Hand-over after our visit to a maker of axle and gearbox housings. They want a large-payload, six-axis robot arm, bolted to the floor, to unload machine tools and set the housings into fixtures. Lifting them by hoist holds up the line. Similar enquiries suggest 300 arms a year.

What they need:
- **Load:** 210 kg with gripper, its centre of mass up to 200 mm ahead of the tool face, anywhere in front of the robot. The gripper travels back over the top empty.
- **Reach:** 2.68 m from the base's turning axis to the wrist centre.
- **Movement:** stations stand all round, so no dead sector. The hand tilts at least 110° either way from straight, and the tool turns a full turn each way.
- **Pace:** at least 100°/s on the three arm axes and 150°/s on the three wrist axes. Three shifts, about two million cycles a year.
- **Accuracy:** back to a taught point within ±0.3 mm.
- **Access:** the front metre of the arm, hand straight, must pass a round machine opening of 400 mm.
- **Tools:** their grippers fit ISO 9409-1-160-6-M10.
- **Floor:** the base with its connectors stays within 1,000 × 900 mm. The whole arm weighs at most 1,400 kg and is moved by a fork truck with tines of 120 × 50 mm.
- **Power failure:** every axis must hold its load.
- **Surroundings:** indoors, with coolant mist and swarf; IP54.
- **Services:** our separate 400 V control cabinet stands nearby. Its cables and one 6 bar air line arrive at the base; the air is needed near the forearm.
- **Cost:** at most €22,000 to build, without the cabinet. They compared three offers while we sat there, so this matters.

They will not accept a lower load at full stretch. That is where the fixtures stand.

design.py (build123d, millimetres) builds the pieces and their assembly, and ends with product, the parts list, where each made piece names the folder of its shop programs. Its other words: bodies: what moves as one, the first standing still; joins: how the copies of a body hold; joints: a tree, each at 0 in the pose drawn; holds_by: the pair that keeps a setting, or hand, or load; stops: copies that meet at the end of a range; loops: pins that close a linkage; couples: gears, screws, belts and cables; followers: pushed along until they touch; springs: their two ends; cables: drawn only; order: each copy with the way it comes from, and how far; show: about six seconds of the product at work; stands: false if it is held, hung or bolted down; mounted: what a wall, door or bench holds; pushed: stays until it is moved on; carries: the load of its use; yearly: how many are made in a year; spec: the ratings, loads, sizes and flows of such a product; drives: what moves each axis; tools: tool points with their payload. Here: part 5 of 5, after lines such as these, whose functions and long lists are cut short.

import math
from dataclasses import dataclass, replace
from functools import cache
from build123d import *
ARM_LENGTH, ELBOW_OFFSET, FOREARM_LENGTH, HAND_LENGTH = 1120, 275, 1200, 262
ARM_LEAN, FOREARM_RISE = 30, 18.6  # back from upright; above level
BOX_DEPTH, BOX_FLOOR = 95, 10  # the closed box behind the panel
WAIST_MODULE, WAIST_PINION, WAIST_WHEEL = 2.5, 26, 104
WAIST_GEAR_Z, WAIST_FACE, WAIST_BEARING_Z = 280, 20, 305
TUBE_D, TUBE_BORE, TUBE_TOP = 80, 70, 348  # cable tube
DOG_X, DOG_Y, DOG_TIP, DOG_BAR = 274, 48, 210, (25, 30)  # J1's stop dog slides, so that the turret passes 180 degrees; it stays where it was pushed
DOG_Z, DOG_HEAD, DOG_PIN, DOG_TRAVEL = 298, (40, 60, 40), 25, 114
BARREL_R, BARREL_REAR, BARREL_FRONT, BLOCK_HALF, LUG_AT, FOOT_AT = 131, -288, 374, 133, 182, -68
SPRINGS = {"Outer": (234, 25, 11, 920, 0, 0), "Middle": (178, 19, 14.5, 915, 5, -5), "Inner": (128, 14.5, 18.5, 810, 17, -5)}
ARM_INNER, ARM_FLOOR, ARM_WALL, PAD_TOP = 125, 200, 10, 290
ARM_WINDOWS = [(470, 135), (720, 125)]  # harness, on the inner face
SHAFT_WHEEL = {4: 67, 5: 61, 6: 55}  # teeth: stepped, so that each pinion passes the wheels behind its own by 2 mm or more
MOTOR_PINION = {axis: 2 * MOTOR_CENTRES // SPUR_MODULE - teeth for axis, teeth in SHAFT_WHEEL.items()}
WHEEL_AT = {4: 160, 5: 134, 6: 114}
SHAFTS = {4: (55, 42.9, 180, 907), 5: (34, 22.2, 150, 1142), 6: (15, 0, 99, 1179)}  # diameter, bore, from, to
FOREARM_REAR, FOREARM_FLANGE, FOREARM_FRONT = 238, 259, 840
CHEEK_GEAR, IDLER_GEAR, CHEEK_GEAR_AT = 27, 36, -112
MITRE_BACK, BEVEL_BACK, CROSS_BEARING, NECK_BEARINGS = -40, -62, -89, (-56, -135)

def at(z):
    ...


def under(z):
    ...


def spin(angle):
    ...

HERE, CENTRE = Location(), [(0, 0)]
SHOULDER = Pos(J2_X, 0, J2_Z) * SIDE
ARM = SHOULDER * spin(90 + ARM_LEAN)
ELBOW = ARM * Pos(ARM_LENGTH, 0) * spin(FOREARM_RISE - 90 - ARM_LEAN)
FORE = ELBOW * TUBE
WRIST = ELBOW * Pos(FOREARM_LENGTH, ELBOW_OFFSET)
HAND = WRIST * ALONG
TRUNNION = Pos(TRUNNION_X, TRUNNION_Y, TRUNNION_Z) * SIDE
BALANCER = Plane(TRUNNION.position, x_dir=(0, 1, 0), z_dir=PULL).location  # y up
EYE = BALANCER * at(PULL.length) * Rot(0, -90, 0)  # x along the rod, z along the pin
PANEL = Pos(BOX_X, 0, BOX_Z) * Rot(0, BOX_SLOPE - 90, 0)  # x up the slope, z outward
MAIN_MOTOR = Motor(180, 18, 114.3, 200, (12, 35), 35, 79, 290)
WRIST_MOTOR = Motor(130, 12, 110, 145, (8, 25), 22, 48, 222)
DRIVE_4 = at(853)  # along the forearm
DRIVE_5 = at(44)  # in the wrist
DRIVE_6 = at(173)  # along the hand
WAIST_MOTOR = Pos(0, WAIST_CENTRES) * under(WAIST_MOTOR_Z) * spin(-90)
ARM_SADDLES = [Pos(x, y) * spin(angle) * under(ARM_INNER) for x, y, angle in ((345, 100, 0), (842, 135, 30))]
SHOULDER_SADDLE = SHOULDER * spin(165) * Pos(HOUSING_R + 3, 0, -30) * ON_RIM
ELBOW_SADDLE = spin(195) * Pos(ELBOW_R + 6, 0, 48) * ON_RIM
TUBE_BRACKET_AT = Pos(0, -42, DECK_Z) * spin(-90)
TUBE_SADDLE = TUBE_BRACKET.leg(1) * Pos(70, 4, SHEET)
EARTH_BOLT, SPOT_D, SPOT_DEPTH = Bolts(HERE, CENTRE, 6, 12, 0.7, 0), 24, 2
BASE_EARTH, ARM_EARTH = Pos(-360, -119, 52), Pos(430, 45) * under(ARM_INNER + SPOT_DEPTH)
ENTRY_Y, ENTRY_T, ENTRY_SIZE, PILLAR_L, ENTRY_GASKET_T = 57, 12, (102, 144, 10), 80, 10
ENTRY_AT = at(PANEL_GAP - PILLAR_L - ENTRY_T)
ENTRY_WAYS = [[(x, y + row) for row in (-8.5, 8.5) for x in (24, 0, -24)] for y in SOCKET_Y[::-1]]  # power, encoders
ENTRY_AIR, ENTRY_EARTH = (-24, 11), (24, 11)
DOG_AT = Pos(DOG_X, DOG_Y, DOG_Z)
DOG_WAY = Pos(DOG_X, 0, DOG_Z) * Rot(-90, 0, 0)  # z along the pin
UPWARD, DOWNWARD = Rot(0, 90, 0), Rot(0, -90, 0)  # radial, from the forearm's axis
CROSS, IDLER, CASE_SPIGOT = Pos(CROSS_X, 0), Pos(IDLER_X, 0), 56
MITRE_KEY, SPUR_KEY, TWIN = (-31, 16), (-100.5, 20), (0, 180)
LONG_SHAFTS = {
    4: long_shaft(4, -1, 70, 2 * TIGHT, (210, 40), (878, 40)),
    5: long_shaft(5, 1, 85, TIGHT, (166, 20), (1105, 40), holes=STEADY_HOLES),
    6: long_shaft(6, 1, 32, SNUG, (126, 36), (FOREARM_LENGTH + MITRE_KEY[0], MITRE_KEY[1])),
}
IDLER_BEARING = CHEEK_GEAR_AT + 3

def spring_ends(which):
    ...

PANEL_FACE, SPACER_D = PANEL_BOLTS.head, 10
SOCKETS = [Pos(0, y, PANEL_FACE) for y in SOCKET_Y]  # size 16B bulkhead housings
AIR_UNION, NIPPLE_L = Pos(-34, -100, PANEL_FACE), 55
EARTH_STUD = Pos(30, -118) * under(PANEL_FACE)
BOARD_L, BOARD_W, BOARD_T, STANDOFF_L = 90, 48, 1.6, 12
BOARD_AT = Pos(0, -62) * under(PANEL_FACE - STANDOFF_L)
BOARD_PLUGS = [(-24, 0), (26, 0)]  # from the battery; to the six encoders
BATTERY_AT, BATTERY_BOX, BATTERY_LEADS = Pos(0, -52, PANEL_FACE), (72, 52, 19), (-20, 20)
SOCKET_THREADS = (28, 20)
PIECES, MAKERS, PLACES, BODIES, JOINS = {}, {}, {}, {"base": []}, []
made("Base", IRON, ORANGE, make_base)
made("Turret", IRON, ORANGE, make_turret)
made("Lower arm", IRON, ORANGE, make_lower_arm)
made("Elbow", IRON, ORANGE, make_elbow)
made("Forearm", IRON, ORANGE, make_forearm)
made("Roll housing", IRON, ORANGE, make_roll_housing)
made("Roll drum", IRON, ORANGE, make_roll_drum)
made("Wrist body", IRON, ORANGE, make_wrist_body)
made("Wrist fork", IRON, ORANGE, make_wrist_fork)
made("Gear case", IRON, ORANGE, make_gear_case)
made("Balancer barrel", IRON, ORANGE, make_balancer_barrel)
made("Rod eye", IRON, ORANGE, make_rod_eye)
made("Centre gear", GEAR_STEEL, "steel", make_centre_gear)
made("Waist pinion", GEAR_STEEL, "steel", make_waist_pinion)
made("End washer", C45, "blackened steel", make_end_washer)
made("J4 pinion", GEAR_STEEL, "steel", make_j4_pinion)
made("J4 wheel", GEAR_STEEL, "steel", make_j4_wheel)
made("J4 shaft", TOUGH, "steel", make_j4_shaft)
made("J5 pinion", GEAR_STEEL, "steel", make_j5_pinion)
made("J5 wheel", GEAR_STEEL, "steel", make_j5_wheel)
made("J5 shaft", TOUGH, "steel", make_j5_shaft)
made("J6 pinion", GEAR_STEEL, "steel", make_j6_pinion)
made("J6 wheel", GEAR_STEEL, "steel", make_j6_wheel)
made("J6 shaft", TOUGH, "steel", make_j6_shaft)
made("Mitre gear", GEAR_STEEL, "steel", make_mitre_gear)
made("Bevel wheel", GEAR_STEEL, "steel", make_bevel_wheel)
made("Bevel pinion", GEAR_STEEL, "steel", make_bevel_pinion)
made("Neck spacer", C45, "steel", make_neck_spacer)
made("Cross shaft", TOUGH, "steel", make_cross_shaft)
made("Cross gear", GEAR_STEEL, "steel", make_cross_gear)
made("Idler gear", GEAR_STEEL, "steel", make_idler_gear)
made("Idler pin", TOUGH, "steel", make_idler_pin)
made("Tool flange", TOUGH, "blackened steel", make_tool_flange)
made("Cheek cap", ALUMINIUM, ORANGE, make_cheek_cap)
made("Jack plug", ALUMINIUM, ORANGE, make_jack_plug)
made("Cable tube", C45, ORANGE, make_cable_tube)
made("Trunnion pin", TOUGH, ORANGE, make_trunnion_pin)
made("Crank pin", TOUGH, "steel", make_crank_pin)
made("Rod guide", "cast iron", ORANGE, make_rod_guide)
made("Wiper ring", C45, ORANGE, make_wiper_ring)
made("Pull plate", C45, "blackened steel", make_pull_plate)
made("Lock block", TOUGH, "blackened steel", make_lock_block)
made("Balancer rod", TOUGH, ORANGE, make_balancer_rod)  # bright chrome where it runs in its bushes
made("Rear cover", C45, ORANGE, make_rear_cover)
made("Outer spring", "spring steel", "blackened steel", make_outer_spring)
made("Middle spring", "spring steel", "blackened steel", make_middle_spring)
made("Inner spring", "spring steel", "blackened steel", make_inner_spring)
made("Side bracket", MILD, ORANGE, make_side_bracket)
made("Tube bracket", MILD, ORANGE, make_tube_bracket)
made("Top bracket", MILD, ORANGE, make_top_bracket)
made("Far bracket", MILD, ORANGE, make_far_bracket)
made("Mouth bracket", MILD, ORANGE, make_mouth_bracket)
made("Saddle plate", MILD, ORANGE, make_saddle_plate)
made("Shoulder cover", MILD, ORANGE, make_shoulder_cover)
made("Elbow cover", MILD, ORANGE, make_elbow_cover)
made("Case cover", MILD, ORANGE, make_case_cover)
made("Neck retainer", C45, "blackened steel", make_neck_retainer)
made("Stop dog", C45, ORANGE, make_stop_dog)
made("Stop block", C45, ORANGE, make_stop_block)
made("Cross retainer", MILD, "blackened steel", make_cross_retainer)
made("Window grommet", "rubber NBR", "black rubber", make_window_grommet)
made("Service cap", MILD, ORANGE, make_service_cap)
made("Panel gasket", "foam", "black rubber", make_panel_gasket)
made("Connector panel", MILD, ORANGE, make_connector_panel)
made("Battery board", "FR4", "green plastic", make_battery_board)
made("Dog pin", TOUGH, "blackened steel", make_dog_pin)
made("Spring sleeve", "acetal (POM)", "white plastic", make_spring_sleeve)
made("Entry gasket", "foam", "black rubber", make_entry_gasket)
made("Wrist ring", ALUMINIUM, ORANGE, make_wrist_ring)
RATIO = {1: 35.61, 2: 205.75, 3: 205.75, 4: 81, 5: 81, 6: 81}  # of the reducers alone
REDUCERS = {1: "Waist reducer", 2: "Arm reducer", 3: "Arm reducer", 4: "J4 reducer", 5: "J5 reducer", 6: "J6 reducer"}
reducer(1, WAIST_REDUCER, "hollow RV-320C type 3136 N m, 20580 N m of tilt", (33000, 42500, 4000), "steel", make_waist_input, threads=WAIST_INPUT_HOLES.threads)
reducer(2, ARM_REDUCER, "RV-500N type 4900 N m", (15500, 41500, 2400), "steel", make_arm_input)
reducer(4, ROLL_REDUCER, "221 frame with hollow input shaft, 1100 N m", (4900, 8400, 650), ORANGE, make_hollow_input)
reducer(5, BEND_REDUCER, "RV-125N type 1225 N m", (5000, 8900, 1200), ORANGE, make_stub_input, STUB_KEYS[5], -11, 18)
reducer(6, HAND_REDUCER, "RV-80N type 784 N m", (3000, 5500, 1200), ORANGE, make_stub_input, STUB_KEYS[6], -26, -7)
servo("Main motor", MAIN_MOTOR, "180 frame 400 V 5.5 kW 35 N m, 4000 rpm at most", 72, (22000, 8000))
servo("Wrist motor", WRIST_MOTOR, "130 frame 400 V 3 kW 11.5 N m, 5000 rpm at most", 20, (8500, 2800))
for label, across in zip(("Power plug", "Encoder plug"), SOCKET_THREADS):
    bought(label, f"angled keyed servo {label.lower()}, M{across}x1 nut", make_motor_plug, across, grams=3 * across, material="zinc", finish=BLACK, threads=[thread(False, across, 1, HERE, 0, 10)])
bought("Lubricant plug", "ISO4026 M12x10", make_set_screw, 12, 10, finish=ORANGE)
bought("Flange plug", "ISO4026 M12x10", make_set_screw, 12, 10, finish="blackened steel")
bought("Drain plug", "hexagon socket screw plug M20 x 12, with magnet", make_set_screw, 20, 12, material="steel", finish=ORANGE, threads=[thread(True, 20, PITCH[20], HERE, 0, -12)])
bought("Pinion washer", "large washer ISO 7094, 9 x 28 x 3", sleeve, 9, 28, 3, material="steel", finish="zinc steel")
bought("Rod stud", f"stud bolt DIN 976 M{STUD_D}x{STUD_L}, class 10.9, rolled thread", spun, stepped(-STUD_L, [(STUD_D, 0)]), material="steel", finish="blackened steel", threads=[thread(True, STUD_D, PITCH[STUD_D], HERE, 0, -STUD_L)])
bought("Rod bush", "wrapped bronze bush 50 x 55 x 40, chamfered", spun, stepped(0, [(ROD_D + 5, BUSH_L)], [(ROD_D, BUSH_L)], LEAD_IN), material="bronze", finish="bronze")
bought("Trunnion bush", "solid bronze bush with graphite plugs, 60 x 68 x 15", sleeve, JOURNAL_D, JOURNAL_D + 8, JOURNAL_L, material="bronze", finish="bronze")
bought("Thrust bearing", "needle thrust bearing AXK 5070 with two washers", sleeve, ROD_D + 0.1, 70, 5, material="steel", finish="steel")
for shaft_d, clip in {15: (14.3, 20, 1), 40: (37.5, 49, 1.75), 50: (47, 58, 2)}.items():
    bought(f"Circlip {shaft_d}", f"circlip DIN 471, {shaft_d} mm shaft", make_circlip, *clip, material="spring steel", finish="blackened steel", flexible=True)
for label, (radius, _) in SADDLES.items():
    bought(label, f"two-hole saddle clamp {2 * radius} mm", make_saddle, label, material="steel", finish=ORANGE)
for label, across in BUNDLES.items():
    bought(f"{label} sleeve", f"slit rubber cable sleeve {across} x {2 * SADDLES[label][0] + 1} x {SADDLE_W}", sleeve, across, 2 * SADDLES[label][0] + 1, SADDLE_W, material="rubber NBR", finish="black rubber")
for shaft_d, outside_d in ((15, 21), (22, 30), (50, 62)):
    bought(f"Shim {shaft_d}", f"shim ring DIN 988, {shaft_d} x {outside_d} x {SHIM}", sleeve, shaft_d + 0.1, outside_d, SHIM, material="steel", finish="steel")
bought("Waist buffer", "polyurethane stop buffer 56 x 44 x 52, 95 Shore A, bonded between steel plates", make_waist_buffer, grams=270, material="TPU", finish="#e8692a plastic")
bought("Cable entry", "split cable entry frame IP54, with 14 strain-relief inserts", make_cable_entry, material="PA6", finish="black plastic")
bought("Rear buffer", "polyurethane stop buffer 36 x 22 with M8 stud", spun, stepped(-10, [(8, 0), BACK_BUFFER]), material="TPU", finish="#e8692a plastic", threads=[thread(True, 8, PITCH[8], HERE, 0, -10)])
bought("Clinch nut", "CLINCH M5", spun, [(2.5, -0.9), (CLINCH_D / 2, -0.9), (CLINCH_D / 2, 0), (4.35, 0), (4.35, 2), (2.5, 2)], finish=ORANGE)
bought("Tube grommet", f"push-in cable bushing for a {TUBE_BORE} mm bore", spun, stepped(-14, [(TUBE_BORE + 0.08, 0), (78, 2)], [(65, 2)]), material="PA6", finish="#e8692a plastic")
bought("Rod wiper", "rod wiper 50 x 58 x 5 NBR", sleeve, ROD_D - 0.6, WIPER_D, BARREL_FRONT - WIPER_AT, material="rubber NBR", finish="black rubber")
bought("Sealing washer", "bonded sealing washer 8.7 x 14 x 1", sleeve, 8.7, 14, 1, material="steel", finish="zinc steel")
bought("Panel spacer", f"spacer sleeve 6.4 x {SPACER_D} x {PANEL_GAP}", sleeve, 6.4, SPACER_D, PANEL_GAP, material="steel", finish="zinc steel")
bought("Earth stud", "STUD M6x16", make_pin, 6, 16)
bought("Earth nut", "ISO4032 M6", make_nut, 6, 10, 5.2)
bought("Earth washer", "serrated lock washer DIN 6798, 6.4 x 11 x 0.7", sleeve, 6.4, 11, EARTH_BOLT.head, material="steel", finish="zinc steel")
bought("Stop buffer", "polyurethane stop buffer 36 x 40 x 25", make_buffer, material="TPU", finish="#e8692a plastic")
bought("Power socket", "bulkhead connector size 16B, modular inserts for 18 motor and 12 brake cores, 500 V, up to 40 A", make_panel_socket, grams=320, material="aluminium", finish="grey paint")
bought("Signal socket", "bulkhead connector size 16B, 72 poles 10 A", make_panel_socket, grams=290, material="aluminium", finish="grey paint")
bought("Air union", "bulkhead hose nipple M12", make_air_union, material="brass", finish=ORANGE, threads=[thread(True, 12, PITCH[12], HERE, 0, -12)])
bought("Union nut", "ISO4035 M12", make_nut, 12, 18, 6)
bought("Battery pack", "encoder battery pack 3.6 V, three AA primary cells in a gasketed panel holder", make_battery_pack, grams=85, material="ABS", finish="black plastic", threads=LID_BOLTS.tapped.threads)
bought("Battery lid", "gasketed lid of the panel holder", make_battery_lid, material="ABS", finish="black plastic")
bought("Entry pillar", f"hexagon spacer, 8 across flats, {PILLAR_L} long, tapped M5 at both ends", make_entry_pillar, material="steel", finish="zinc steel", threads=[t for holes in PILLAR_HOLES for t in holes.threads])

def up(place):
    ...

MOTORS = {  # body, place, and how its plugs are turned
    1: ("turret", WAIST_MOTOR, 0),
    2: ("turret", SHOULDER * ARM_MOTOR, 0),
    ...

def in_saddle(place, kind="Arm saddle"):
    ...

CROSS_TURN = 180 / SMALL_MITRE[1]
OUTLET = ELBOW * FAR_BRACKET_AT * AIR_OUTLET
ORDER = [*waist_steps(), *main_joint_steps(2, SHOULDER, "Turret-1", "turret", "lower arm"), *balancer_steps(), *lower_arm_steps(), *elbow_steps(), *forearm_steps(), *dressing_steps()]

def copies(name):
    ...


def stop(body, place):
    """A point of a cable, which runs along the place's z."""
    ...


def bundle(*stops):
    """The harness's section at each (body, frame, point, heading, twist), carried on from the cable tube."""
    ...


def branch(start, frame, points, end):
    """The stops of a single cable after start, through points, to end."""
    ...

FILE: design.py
UNDER_BASE = bundle(  # the bow that pays out when the panel is drawn
    ("base", HERE, (0, 0, 108), (0, 0, 1)),
    ("base", HERE, (18, 11, 58), (-0.85, -0.5, 1)),
    ("base", HERE, (56, 46, 38), (-0.55, -0.85, 0)),
    ("base", HERE, (55, 125, 36), (0.55, -0.85, 0)),
    ("base", HERE, (-30, 155, 36), (1, 0.25, 0)),
    ("base", HERE, (-115, 105, 36), (1, 0.7, 0)),
)[::-1]
UP_THE_ARM = bundle(
    ("turret", HERE, (1, -4, TUBE_TOP), (0, -0.08, 1)),
    ("turret", in_saddle(TUBE_BRACKET_AT * TUBE_SADDLE, "Harness saddle"), (0, -5, 0), (1, 0, 0)),  # J1 twists the length from the cable entry to this saddle
    ("turret", HERE, (52, 0, 520), (3, 0.2, 3.8)),
    ("turret", in_saddle(SHOULDER_SADDLE), (-14, 0, 0), (1, 0, 0)),
    ("turret", in_saddle(SHOULDER_SADDLE), (14, 0, 0), (1, 0, 0)),
    ("turret", ARM, (210, 75, -95), (0, -0.2, -1)),  # the loop that J2 draws out
    ("turret", ARM, (235, 90, -185), (0.7, 0.2, -0.8)),
    ("lower arm", ARM, (360, 195, -175), (0.4, 0.5, 0.9)),
    ("lower arm", ARM, (265, 125, 75), (0.7, -0.9, 0.9)),
    *[("lower arm", ARM * in_saddle(ARM_SADDLES[0]), (x, 0, 0), (1, 0, 0)) for x in (-14, 14)],
    ("lower arm", ARM, (*ARM_WINDOWS[0], ARM_INNER + 5), (1, 0.05, 0.8)),
    ("lower arm", ARM, (595, 130, 180), (1, 0, 0)),
    ("lower arm", ARM, (*ARM_WINDOWS[1], ARM_INNER + 5), (1, -0.05, -0.8)),
    *[("lower arm", ARM * in_saddle(ARM_SADDLES[1]), (x, 0, 0), (1, 0, 0)) for x in (-14, 14)],
    ("lower arm", ARM, (975, 135, -35), (-0.2, 0, -1)),
    ("elbow", ELBOW, (-195, -240, -120), (-0.9, -0.5, 0.2)),  # the loop that J3 draws out
    ("elbow", ELBOW, (-255, -250, -60), (-0.3, 0.3, 0.9)),
    *[("elbow", ELBOW * in_saddle(ELBOW_SADDLE), (x, 0, 0), (1, 0, 0)) for x in (-14, 14)],
)
LEADS = {  # power, then encoder: diameter, place in the harness, way from there to the plug
    1: [(14, (9, -19), [(70, 35, 510), (150, 190, 535)]), (7, (18.5, -13), [(58, 45, 510), (135, 170, 600)])],
    2: [(14, (-7.5, -20), [(92, 15, 503), (195, 165, 490)]), (7, (-19.5, -9.5), [(85, -15, 475), (178, 165, 455), (235, 275, 495)])],
    3: [(14, (-8.5, 6.5), [(-200, 50, 0), (-160, 100, -130)]), (7, (0.5, -12.5), [(-222, 55, -10), (-165, 100, -230)])],
    4: [(11, (11.5, 4.5), [(-180, 70, -10), (-105, 122, -136)]), (7, (-10.5, -9.5), [(-195, 40, -40), (-150, 130, -130)])],
    5: [(11, (3, 12), [(-205, 110, -20), (-165, 225, -170)]), (7, (2, 2.5), [(-215, 120, -10), (-190, 250, -120)])],
    6: [(11, (7.5, -6.5), [(-200, 100, 20), (-160, 215, -5)]), (7, (-14, -3), [(-225, 110, 35), (-200, 235, 25)])],
}
AIR_HOSE = (10, (-3.5, -4.5), [(-225, 80, -30), (-170, 140, -210), (-50, 200, -235)])
EARTH_LEAD = (5, (15, -3))


def entry(centre):
    return [stop("base", PANEL * ENTRY_AT * Pos(centre) * under(z)) for z in (ENTRY_T, -ENTRY_GASKET_T - BOX_FLOOR)]


def along(sections, spot):
    return [stop(body, place * Pos(spot)) for body, place in sections]


def motor_cable(axis, kind):
    (d, spot, points), (body, place, plug_turn), across = LEADS[axis][kind], MOTORS[axis], SOCKET_THREADS[kind]
    plug = place * (MAIN_MOTOR if axis < 4 else WRIST_MOTOR).sockets[kind] * spin(plug_turn) * Pos(across, 0, across / 2 + 8) * DOWNWARD
    lane = ENTRY_WAYS[kind][axis - 1]
    way = [stop("base", PANEL * Pos(lane) * under(PANEL_FACE - 18)), *entry(lane), *along(UNDER_BASE + UP_THE_ARM[: 2 if axis < 3 else None], spot)]
    return {"d": d, "finish": "black rubber", "through": way + branch(way[-1], HERE if axis < 3 else ELBOW, points, stop(body, plug))}


def air_hose(d, spot, points):
    way = [stop("base", PANEL * AIR_UNION * under(-22)), *entry(ENTRY_AIR), *along(UNDER_BASE + UP_THE_ARM, spot)]
    return {"d": d, "finish": "black plastic", "through": way + branch(way[-1], ELBOW, points, stop("elbow", OUTLET * at(-22)))}


def panel_wire(d, finish, start, points, end):
    first = stop("base", PANEL * start)
    return {"d": d, "finish": finish, "through": [first, *branch(first, PANEL, points, stop("base", PANEL * end * under(0)))]}


def earth_leads(d, spot):
    """From the panel's stud to the power socket, to the base, and with the harness to the lower arm."""
    stud, head, finish = EARTH_STUD * at(16), EARTH_BOLT.head + EARTH_BOLT.size, "green plastic"
    to_base = panel_wire(d, finish, stud, [(18, -98, -34), (12, -40, -42), (-10, -42, -62), (0, -96, -42), (-14, -117, -22)], PANEL.inverse() * BASE_EARTH * at(head))  # looped, to follow the panel
    to_arm = [stop("base", PANEL * stud), *entry(ENTRY_EARTH), *along(UNDER_BASE + UP_THE_ARM[:11], spot)]
    to_arm += branch(to_arm[-1], ARM * ARM_EARTH, [(-16, -22, 42)], stop("lower arm", ARM * ARM_EARTH * under(head)))
    from_socket = panel_wire(d, finish, stud, [(38, -85, -48), (34, -7, -58), (39, 62, -50)], SOCKETS[1] * Pos(38, 0) * under(-18))
    return [from_socket, to_base, {"d": d, "finish": finish, "through": to_arm}]


CABLES = [
    *[motor_cable(axis, kind) for axis in MOTORS for kind in (0, 1)],
    air_hose(*AIR_HOSE),
    *earth_leads(*EARTH_LEAD),
    *[panel_wire(1.6, finish, BATTERY_AT * Pos(BATTERY_LEADS) * Pos(pole, 0) * under(0), [(x + 2 + pole, -46, -28)], BOARD_AT * Pos(x, y + pole, BOARD_T)) for x, y in BOARD_PLUGS[:1] for finish, pole in (("red plastic", 1.25), ("black plastic", -1.25))],
    panel_wire(5, "grey plastic", BOARD_AT * Pos(*BOARD_PLUGS[1], BOARD_T), [(BOARD_PLUGS[1][0] + 2, -20, -38)], SOCKETS[0] * Pos(36, -9) * under(-18)),
]


if __name__ == "__main__":
    assembly = Compound(children=[
        *copies("Base"),  # Base
        *copies("Turret"),  # Turret
        *copies("Lower arm"),  # Lower arm
        *copies("Elbow"),  # Elbow
        *copies("Forearm"),  # Forearm
        *copies("Roll housing"),  # Roll housing
        *copies("Roll drum"),  # Roll drum
        *copies("Wrist body"),  # Wrist body
        *copies("Wrist fork"),  # Wrist fork
        *copies("Gear case"),  # Gear case
        *copies("Balancer barrel"),  # Balancer barrel
        *copies("Rod eye"),  # Rod eye
        *copies("Centre gear"),  # Centre gear
        *copies("Waist pinion"),  # Waist pinion
        *copies("End washer"),  # End washer
        *copies("J4 pinion"),  # J4 pinion
        *copies("J4 wheel"),  # J4 wheel
        *copies("J4 shaft"),  # J4 shaft
        *copies("J5 pinion"),  # J5 pinion
        *copies("J5 wheel"),  # J5 wheel
        *copies("J5 shaft"),  # J5 shaft
        *copies("J6 pinion"),  # J6 pinion
        *copies("J6 wheel"),  # J6 wheel
        *copies("J6 shaft"),  # J6 shaft
        *copies("Mitre gear"),  # Mitre gear
        *copies("Bevel wheel"),  # Bevel wheel
        *copies("Bevel pinion"),  # Bevel pinion
        *copies("Neck spacer"),  # Neck spacer
        *copies("Cross shaft"),  # Cross shaft
        *copies("Cross gear"),  # Cross gear
        *copies("Idler gear"),  # Idler gear
        *copies("Idler pin"),  # Idler pin
        *copies("Tool flange"),  # Tool flange
        *copies("Cheek cap"),  # Cheek cap
        *copies("Jack plug"),  # Jack plug
        *copies("Cable tube"),  # Cable tube
        *copies("Trunnion pin"),  # Trunnion pin
        *copies("Crank pin"),  # Crank pin
        *copies("Rod guide"),  # Rod guide
        *copies("Wiper ring"),  # Wiper ring
        *copies("Pull plate"),  # Pull plate
        *copies("Lock block"),  # Lock block
        *copies("Balancer rod"),  # Balancer rod
        *copies("Rear cover"),  # Rear cover
        *copies("Outer spring"),  # Outer spring
        *copies("Middle spring"),  # Middle spring
        *copies("Inner spring"),  # Inner spring
        *copies("Side bracket"),  # Side bracket
        *copies("Tube bracket"),  # Tube bracket
        *copies("Top bracket"),  # Top bracket
        *copies("Far bracket"),  # Far bracket
        *copies("Mouth bracket"),  # Mouth bracket
        *copies("Saddle plate"),  # Saddle plate
        *copies("Shoulder cover"),  # Shoulder cover
        *copies("Elbow cover"),  # Elbow cover
        *copies("Case cover"),  # Case cover
        *copies("Neck retainer"),  # Neck retainer
        *copies("Stop dog"),  # Stop dog
        *copies("Stop block"),  # Stop block
        *copies("Cross retainer"),  # Cross retainer
        *copies("Window grommet"),  # Window grommet
        *copies("Service cap"),  # Service cap
        *copies("Panel gasket"),  # Panel gasket
        *copies("Connector panel"),  # Connector panel
        *copies("Battery board"),  # Battery board
        *copies("Dog pin"),  # Dog pin
        *copies("Spring sleeve"),  # Spring sleeve
        *copies("Entry gasket"),  # Entry gasket
        *copies("Wrist ring"),  # Wrist ring
        *copies("Waist reducer case"),  # Waist reducer case
        *copies("Waist reducer carrier"),  # Waist reducer carrier
        *copies("Waist reducer input"),  # Waist reducer input
        *copies("Arm reducer case"),  # Arm reducer case
        *copies("Arm reducer carrier"),  # Arm reducer carrier
        *copies("Arm reducer input"),  # Arm reducer input
        *copies("J4 reducer case"),  # J4 reducer case
        *copies("J4 reducer carrier"),  # J4 reducer carrier
        *copies("J4 reducer input"),  # J4 reducer input
        *copies("J5 reducer case"),  # J5 reducer case
        *copies("J5 reducer carrier"),  # J5 reducer carrier
        *copies("J5 reducer input"),  # J5 reducer input
        *copies("J6 reducer case"),  # J6 reducer case
        *copies("J6 reducer carrier"),  # J6 reducer carrier
        *copies("J6 reducer input"),  # J6 reducer input
        *copies("Main motor stator"),  # Main motor stator
        *copies("Main motor rotor"),  # Main motor rotor
        *copies("Wrist motor stator"),  # Wrist motor stator
        *copies("Wrist motor rotor"),  # Wrist motor rotor
        *copies("Power plug"),  # Power plug
        *copies("Encoder plug"),  # Encoder plug
        *copies("Lubricant plug"),  # Lubricant plug
        *copies("Flange plug"),  # Flange plug
        *copies("Drain plug"),  # Drain plug
        *copies("Pinion washer"),  # Pinion washer
        *copies("Rod stud"),  # Rod stud
        *copies("Rod bush"),  # Rod bush
        *copies("Trunnion bush"),  # Trunnion bush
        *copies("Thrust bearing"),  # Thrust bearing
        *copies("Circlip 15"),  # Circlip 15
        *copies("Circlip 40"),  # Circlip 40
        *copies("Circlip 50"),  # Circlip 50
        *copies("Hose saddle"),  # Hose saddle
        *copies("Arm saddle"),  # Arm saddle
        *copies("Harness saddle"),  # Harness saddle
        *copies("Arm saddle sleeve"),  # Arm saddle sleeve
        *copies("Harness saddle sleeve"),  # Harness saddle sleeve
        *copies("Shim 15"),  # Shim 15
        *copies("Shim 22"),  # Shim 22
        *copies("Shim 50"),  # Shim 50
        *copies("Waist buffer"),  # Waist buffer
        *copies("Cable entry"),  # Cable entry
        *copies("Rear buffer"),  # Rear buffer
        *copies("Clinch nut"),  # Clinch nut
        *copies("Tube grommet"),  # Tube grommet
        *copies("Rod wiper"),  # Rod wiper
        *copies("Sealing washer"),  # Sealing washer
        *copies("Panel spacer"),  # Panel spacer
        *copies("Earth stud"),  # Earth stud
        *copies("Earth nut"),  # Earth nut
        *copies("Earth washer"),  # Earth washer
        *copies("Stop buffer"),  # Stop buffer
        *copies("Power socket"),  # Power socket
        *copies("Signal socket"),  # Signal socket
        *copies("Air union"),  # Air union
        *copies("Union nut"),  # Union nut
        *copies("Battery pack"),  # Battery pack
        *copies("Battery lid"),  # Battery lid
        *copies("Entry pillar"),  # Entry pillar
        *copies("Cap screw M8x25"),  # Cap screw M8x25
        *copies("Bearing 61820 inner"),  # Bearing 61820 inner
        *copies("Bearing 61820 outer"),  # Bearing 61820 outer
        *copies("Lip seal 80x110x10"),  # Lip seal 80x110x10
        *copies("O-ring 374x2"),  # O-ring 374x2
        *copies("Cap screw M16x55"),  # Cap screw M16x55
        *copies("O-ring 200x2"),  # O-ring 200x2
        *copies("Dowel 10x30"),  # Dowel 10x30
        *copies("Cap screw M6x12"),  # Cap screw M6x12
        *copies("O-ring 80x2"),  # O-ring 80x2
        *copies("Cap screw M6x20"),  # Cap screw M6x20
        *copies("O-ring 119x2"),  # O-ring 119x2
        *copies("Cap screw M12x35"),  # Cap screw M12x35
        *copies("Painted cap screw M5x8"),  # Painted cap screw M5x8
        *copies("Button screw M6x12"),  # Button screw M6x12
        *copies("Lip seal 55x80x8"),  # Lip seal 55x80x8
        *copies("O-ring 280x2"),  # O-ring 280x2
        *copies("Cap screw M12x55"),  # Cap screw M12x55
        *copies("O-ring 160x2"),  # O-ring 160x2
        *copies("Cap screw M8x100"),  # Cap screw M8x100
        *copies("Cap screw M20x60"),  # Cap screw M20x60
        *copies("Sleeve pin"),  # Sleeve pin
        *copies("Flat screw M8x25"),  # Flat screw M8x25
        *copies("Flat screw M4x12"),  # Flat screw M4x12
        *copies("Bearing 2208 inner"),  # Bearing 2208 inner
        *copies("Bearing 2208 outer"),  # Bearing 2208 outer
        *copies("Cap screw M5x20"),  # Cap screw M5x20
        *copies("Set screw M8x20"),  # Set screw M8x20
        *copies("Painted cap screw M20x80"),  # Painted cap screw M20x80
        *copies("Cap screw M12x45"),  # Cap screw M12x45
        *copies("Painted cap screw M8x30"),  # Painted cap screw M8x30
        *copies("Cap screw M16x65"),  # Cap screw M16x65
        *copies("O-ring 170x2"),  # O-ring 170x2
        *copies("Lip seal 34x45x7"),  # Lip seal 34x45x7
        *copies("Key 8x5x40"),  # Key 8x5x40
        *copies("Bearing 6015 inner"),  # Bearing 6015 inner
        *copies("Bearing 6015 outer"),  # Bearing 6015 outer
        *copies("Dowel 6x18"),  # Dowel 6x18
        *copies("O-ring 186x2"),  # O-ring 186x2
        *copies("Painted cap screw M8x55"),  # Painted cap screw M8x55
        *copies("O-ring 88x2"),  # O-ring 88x2
        *copies("O-ring 150x2"),  # O-ring 150x2
        *copies("Bearing 6302 inner"),  # Bearing 6302 inner
        *copies("Bearing 6302 outer"),  # Bearing 6302 outer
        *copies("Key 5x5x16"),  # Key 5x5x16
        *copies("Bearing 61802 inner"),  # Bearing 61802 inner
        *copies("Bearing 61802 outer"),  # Bearing 61802 outer
        *copies("Lip seal 15x26x7"),  # Lip seal 15x26x7
        *copies("Bearing 6010 inner"),  # Bearing 6010 inner
        *copies("Bearing 6010 outer"),  # Bearing 6010 outer
        *copies("Bearing 6202 inner"),  # Bearing 6202 inner
        *copies("Bearing 6202 outer"),  # Bearing 6202 outer
        *copies("Key 5x5x20"),  # Key 5x5x20
        *copies("Button screw M4x8"),  # Button screw M4x8
        *copies("Cap screw M5x16"),  # Cap screw M5x16
        *copies("Key 6x6x25"),  # Key 6x6x25
        *copies("Set screw M4x16"),  # Set screw M4x16
        *copies("Bearing 61912 inner"),  # Bearing 61912 inner
        *copies("Bearing 61912 outer"),  # Bearing 61912 outer
        *copies("Lip seal 60x85x8"),  # Lip seal 60x85x8
        *copies("O-ring 156x2"),  # O-ring 156x2
        *copies("Painted cap screw M8x25"),  # Painted cap screw M8x25
        *copies("O-ring 96x2"),  # O-ring 96x2
        *copies("O-ring 56x2"),  # O-ring 56x2
        *copies("Cap screw M8x45"),  # Cap screw M8x45
        *copies("Set screw M6x16"),  # Set screw M6x16
        *copies("Cap screw M10x30"),  # Cap screw M10x30
        *copies("Flat screw M8x30"),  # Flat screw M8x30
        *copies("Key 8x5x20"),  # Key 8x5x20
        *copies("Bearing 61905 inner"),  # Bearing 61905 inner
        *copies("Bearing 61905 outer"),  # Bearing 61905 outer
        *copies("Bearing 6006 inner"),  # Bearing 6006 inner
        *copies("Bearing 6006 outer"),  # Bearing 6006 outer
        *copies("Key 5x5x36"),  # Key 5x5x36
        *copies("Flat screw M10x40"),  # Flat screw M10x40
        *copies("O-ring 114x2"),  # O-ring 114x2
        *copies("Cap screw M8x80"),  # Cap screw M8x80
        *copies("Bearing 61807 inner"),  # Bearing 61807 inner
        *copies("Bearing 61807 outer"),  # Bearing 61807 outer
        *copies("Button screw M6x16"),  # Button screw M6x16
        *copies("Standoff"),  # Standoff
        *copies("Cap screw M3x8"),  # Cap screw M3x8
        *copies("Cap screw M4x8"),  # Cap screw M4x8
        *copies("Painted cap screw M5x12"),  # Painted cap screw M5x12
    ])


def hinge(name, on, moves, place, *limits):
    return {"name": name, "type": "hinge", "on": on, "moves": moves, "at": place.position, "axis": up(place)} | ({"range": limits} if limits else {})


def main_axis(name, *how):
    return hinge(name, *how) | {"after": {other: 0 for other in AXES if other != name}}


def pose(seconds, *angles):
    return {"move": dict(zip(AXES, angles)), "seconds": seconds}


def spindle(body, on, place):
    return hinge(body, on, body, place)


def pinned(first, second, place):
    return {"between": [first, second], "at": place.position, "axis": up(place)}


def geared(follows, drive, ratio, *between):
    return {"follows": follows, "drive": drive, "ratio": ratio, "between": between}


def reduced(follows, axis, sense, copy=1):
    return geared(follows, f"J{axis}", sense * RATIO[axis], f"{REDUCERS[axis]} input-{copy}", f"{REDUCERS[axis]} carrier-{copy}") | {"unit": True}


def drive(axis, rated, peak, speed, **more):
    name, copy = ("Main motor", axis) if axis < 4 else ("Wrist motor", axis - 3)
    return {"joint": f"J{axis}", "by": [f"{name} stator-{copy}", f"{name} rotor-{copy}"], "rated": rated, "peak": peak, "speed": speed, "brake": True, **more}


AXES = [f"J{axis}" for axis in MOTORS]
ELBOW_POSE = FOREARM_RISE - ARM_LEAN  # from square to the lower arm
DOG_RANGE = [side * DOG_TRAVEL - DOG_Y for side in (-1, 1)]
product = {
    "name": "Six-axis handling robot, 210 kg",
    "yearly": 300,
    "pieces": PIECES,
    "bodies": BODIES,
    "joins": JOINS,

    "joints": [
        main_axis("J1", "base", "turret", at(200), -185, 185),
        main_axis("J2", "turret", "lower arm", SHOULDER * at(60), -80 - ARM_LEAN, 50 - ARM_LEAN),
        main_axis("J3", "lower arm", "elbow", ELBOW * at(60), -74 - ELBOW_POSE, 100 - ELBOW_POSE),
        main_axis("J4", "elbow", "wrist", FORE * DRIVE_4 * at(28), -360, 360),
        main_axis("J5", "wrist", "fork", WRIST, -125, 125),
        main_axis("J6", "fork", "flange", HAND * DRIVE_6 * at(28), -360, 360),
        spindle("centre gear", "turret", at(WAIST_GEAR_Z)),
        spindle("rotor 1", "turret", WAIST_MOTOR * under(0)),
        *[spindle(f"rotor {axis}", *MOTORS[axis][:2]) for axis in (2, 3, 4, 5, 6)],
        spindle("shaft 4", "elbow", FORE * at(FOREARM_REAR)),
        *[spindle(f"wheel {axis}", "elbow", FORE * at(WHEEL_AT[axis])) for axis in (5, 6)],  # wheel 5 runs on the hubs of its neighbours
        spindle("shaft 5", "wrist", HAND * at(NECK_BEARINGS[0])),
        spindle("shaft 6", "wrist", HAND * at(MITRE_BACK)),
        spindle("input 5", "wrist", WRIST * DRIVE_5),
        spindle("cross shaft", "wrist", WRIST * at(CROSS_BEARING)),
        spindle("cross gear", "fork", WRIST * at(SPUR_KEY[0])),  # the cross shaft carries it
        spindle("idler", "fork", WRIST * IDLER * at(IDLER_BEARING)),
        spindle("hand shaft", "fork", WRIST * CROSS * at(CROSS_BEARING)),
        spindle("input 6", "fork", HAND * DRIVE_6),
        {"name": "stop dog", "type": "slide", "on": "turret", "moves": "stop dog", "at": DOG_AT.position, "axis": up(DOG_WAY), "range": DOG_RANGE, "holds_by": "load"},
        hinge("trunnions", "turret", "barrel", TRUNNION, -7, 26),  # the crank, not a stop, ends the swing and the stroke
        {"name": "stroke", "type": "slide", "on": "barrel", "moves": "rod", "at": (BALANCER * at(BARREL_FRONT)).position, "axis": up(BALANCER), "range": [-18, 251]},
    ],
    "followers": [{"joint": "stop dog", "between": ["Stop dog-1", "Waist buffer-1", "Waist buffer-2"], "pushed": True}],
    "stops": [{"joint": "stop dog", "at": end, "between": ["Stop dog-1", "Turret-1"]} for end in DOG_RANGE],
    "loops": [
        pinned("rod", "lower arm", EYE),
        # These gears lie in the link next to their shaft's, so J4 adds to the turn of both inner shafts, and J5 to that of the last.
        *[pinned(f"wheel {axis}", f"shaft {axis}", FORE * Pos(SHAFTS[axis][0] / 2, 0, LONG_SHAFTS[axis].keyseats[0][1])) for axis in (5, 6)],
        pinned("cross gear", "cross shaft", WRIST * spin(CROSS_TURN) * Pos(7.5, 0, SPUR_KEY[0])),
    ],
    "couples": [
        reduced("centre gear", 1, 1),
        geared("rotor 1", "centre gear", -WAIST_WHEEL / WAIST_PINION, "Waist pinion-1", "Centre gear-1"),
        reduced("rotor 2", 2, 1),
        reduced("rotor 3", 3, -1, 2),
        reduced("shaft 4", 4, 1),
        reduced("input 5", 5, 1),
        geared("shaft 5", "input 5", 1, "Bevel pinion-1", "Bevel wheel-1"),
        reduced("input 6", 6, 1),
        geared("hand shaft", "input 6", 1, "Mitre gear-3", "Mitre gear-4"),
        geared("idler", "hand shaft", -CHEEK_GEAR / IDLER_GEAR, "Idler gear-1", "Cross gear-1"),
        geared("cross gear", "idler", -IDLER_GEAR / CHEEK_GEAR, "Cross gear-2", "Idler gear-1"),
        geared("shaft 6", "cross shaft", -1, "Mitre gear-1", "Mitre gear-2"),
        *[geared(f"rotor {axis}", wheel, -SHAFT_WHEEL[axis] / MOTOR_PINION[axis], f"J{axis} pinion-1", f"J{axis} wheel-1") for axis, wheel in zip(SHAFTS, ("shaft 4", "wheel 5", "wheel 6"))],
    ],
    "springs": [{"copy": f"{which} spring-1", "from": ["rod", (BALANCER * at(spring_ends(which)[0])).position], "to": ["barrel", (BALANCER * at(spring_ends(which)[1])).position]} for which in SPRINGS],
    # Rated: motor torque x ratio x 0.8, or the reducer's rating where that is less. Peak: what the reducer allows for starting and stopping.
    # Load diagram: 210 kg with its centre up to 240 mm from the flange. J4 and J5 then hold 1,090 N m, and J3 5,360 of its motor's continuous 5,760.
    # A reducer's rating is the mean over a cycle: where the forearm stays level throughout, J3's allows 210 kg at the flange, or 180 kg at 240 mm.
    # At full stretch gravity asks 12,550 of J2, and the balancer takes 9,120; loaded or empty, no forward pose leaves J2 more than 4,830.
    # Reaching back overhead the load is held to 210 kg at the flange (5,650 at J2), or 180 kg at 240 mm (5,490).
    "drives": [
        drive(1, 3136, 7840, 123),
        drive(2, 4900, 12250, 115),
        drive(3, 4900, 12250, 112),
        drive(4, 1100, 2750, 179),
        drive(5, 1100, 2750, 172, **{"with": "J4"}),
        drive(6, 784, 1960, 219, **{"with": "J5"}),  # its motor turns with J4 as well
    ],
    "tools": [{"on": "Tool flange-1", "at": (HAND * at(HAND_LENGTH)).position, "payload_kg": 210}],
    # Supply rails, all from the cabinet through the two sockets in the base's panel:
    #   400 V three-phase from drives 1 to 3: 14 A rated, 35 A peak, 4 mm2 cores, to the J1, J2 and J3 motors
    #   400 V three-phase from drives 4 to 6: 7 A rated, 18 A peak, 1.5 mm2 cores, to the J4, J5 and J6 motors
    #   24 V, 1 A a brake, from the safety relay's six brake outputs: one pair in each motor's power cable
    #   5 V, 0.2 A an encoder, from its drive: in the encoder cable, with the data pair and the motor's thermistor
    #   3.6 V, under 1 mA, from the battery pack through the battery board to each encoder cable's backup pair
    # The stop buttons on cabinet and pendant cut all six drives and the brake rail on two channels.
    # Earth: a stud on the panel, a screw each on base and lower arm; turret and elbow through the earth cores of their motors.
    # The harness is of torsion cable for 360 degrees a metre: it lies loose over 700 mm at J1, and in sleeved loops between its saddles at J2 and J3.
    "cables": CABLES,
    # The balancer is closed in a press, and a jack holds its rod out against the springs while the crank pin enters the eye.
    # The harness is drawn in before its saddles close, and the gear rooms are filled last
    "order": ORDER,
    "show": [
        pose(1.5, -45, -60, 25, 0, -72, 0),
        pose(1, -45, -25, 15, 0, -98, 90),
        pose(2, 70, -50, 30, 120, 40, -120),
        pose(1.5, 0, 0, 0, 0, 0, 0),
    ],
    "carries": [{"on": ["Tool flange-1"], "newtons": 2060}],
    "stands": False,
    "mounted": ["Base-1"],  # on M20 anchors, inside a fenced cell
    "spec": {
        "grams": 1260000,
        "ip": 54,
        "mates": [["Tool flange-1", "PCD 160"]],
        "flows": [{"of": "air", "bar": 6, "in": (PANEL * AIR_UNION * at(NIPPLE_L - 4)).position, "out": (OUTLET * at(NIPPLE_L - 4)).position, "bore": 5}],
    },
}
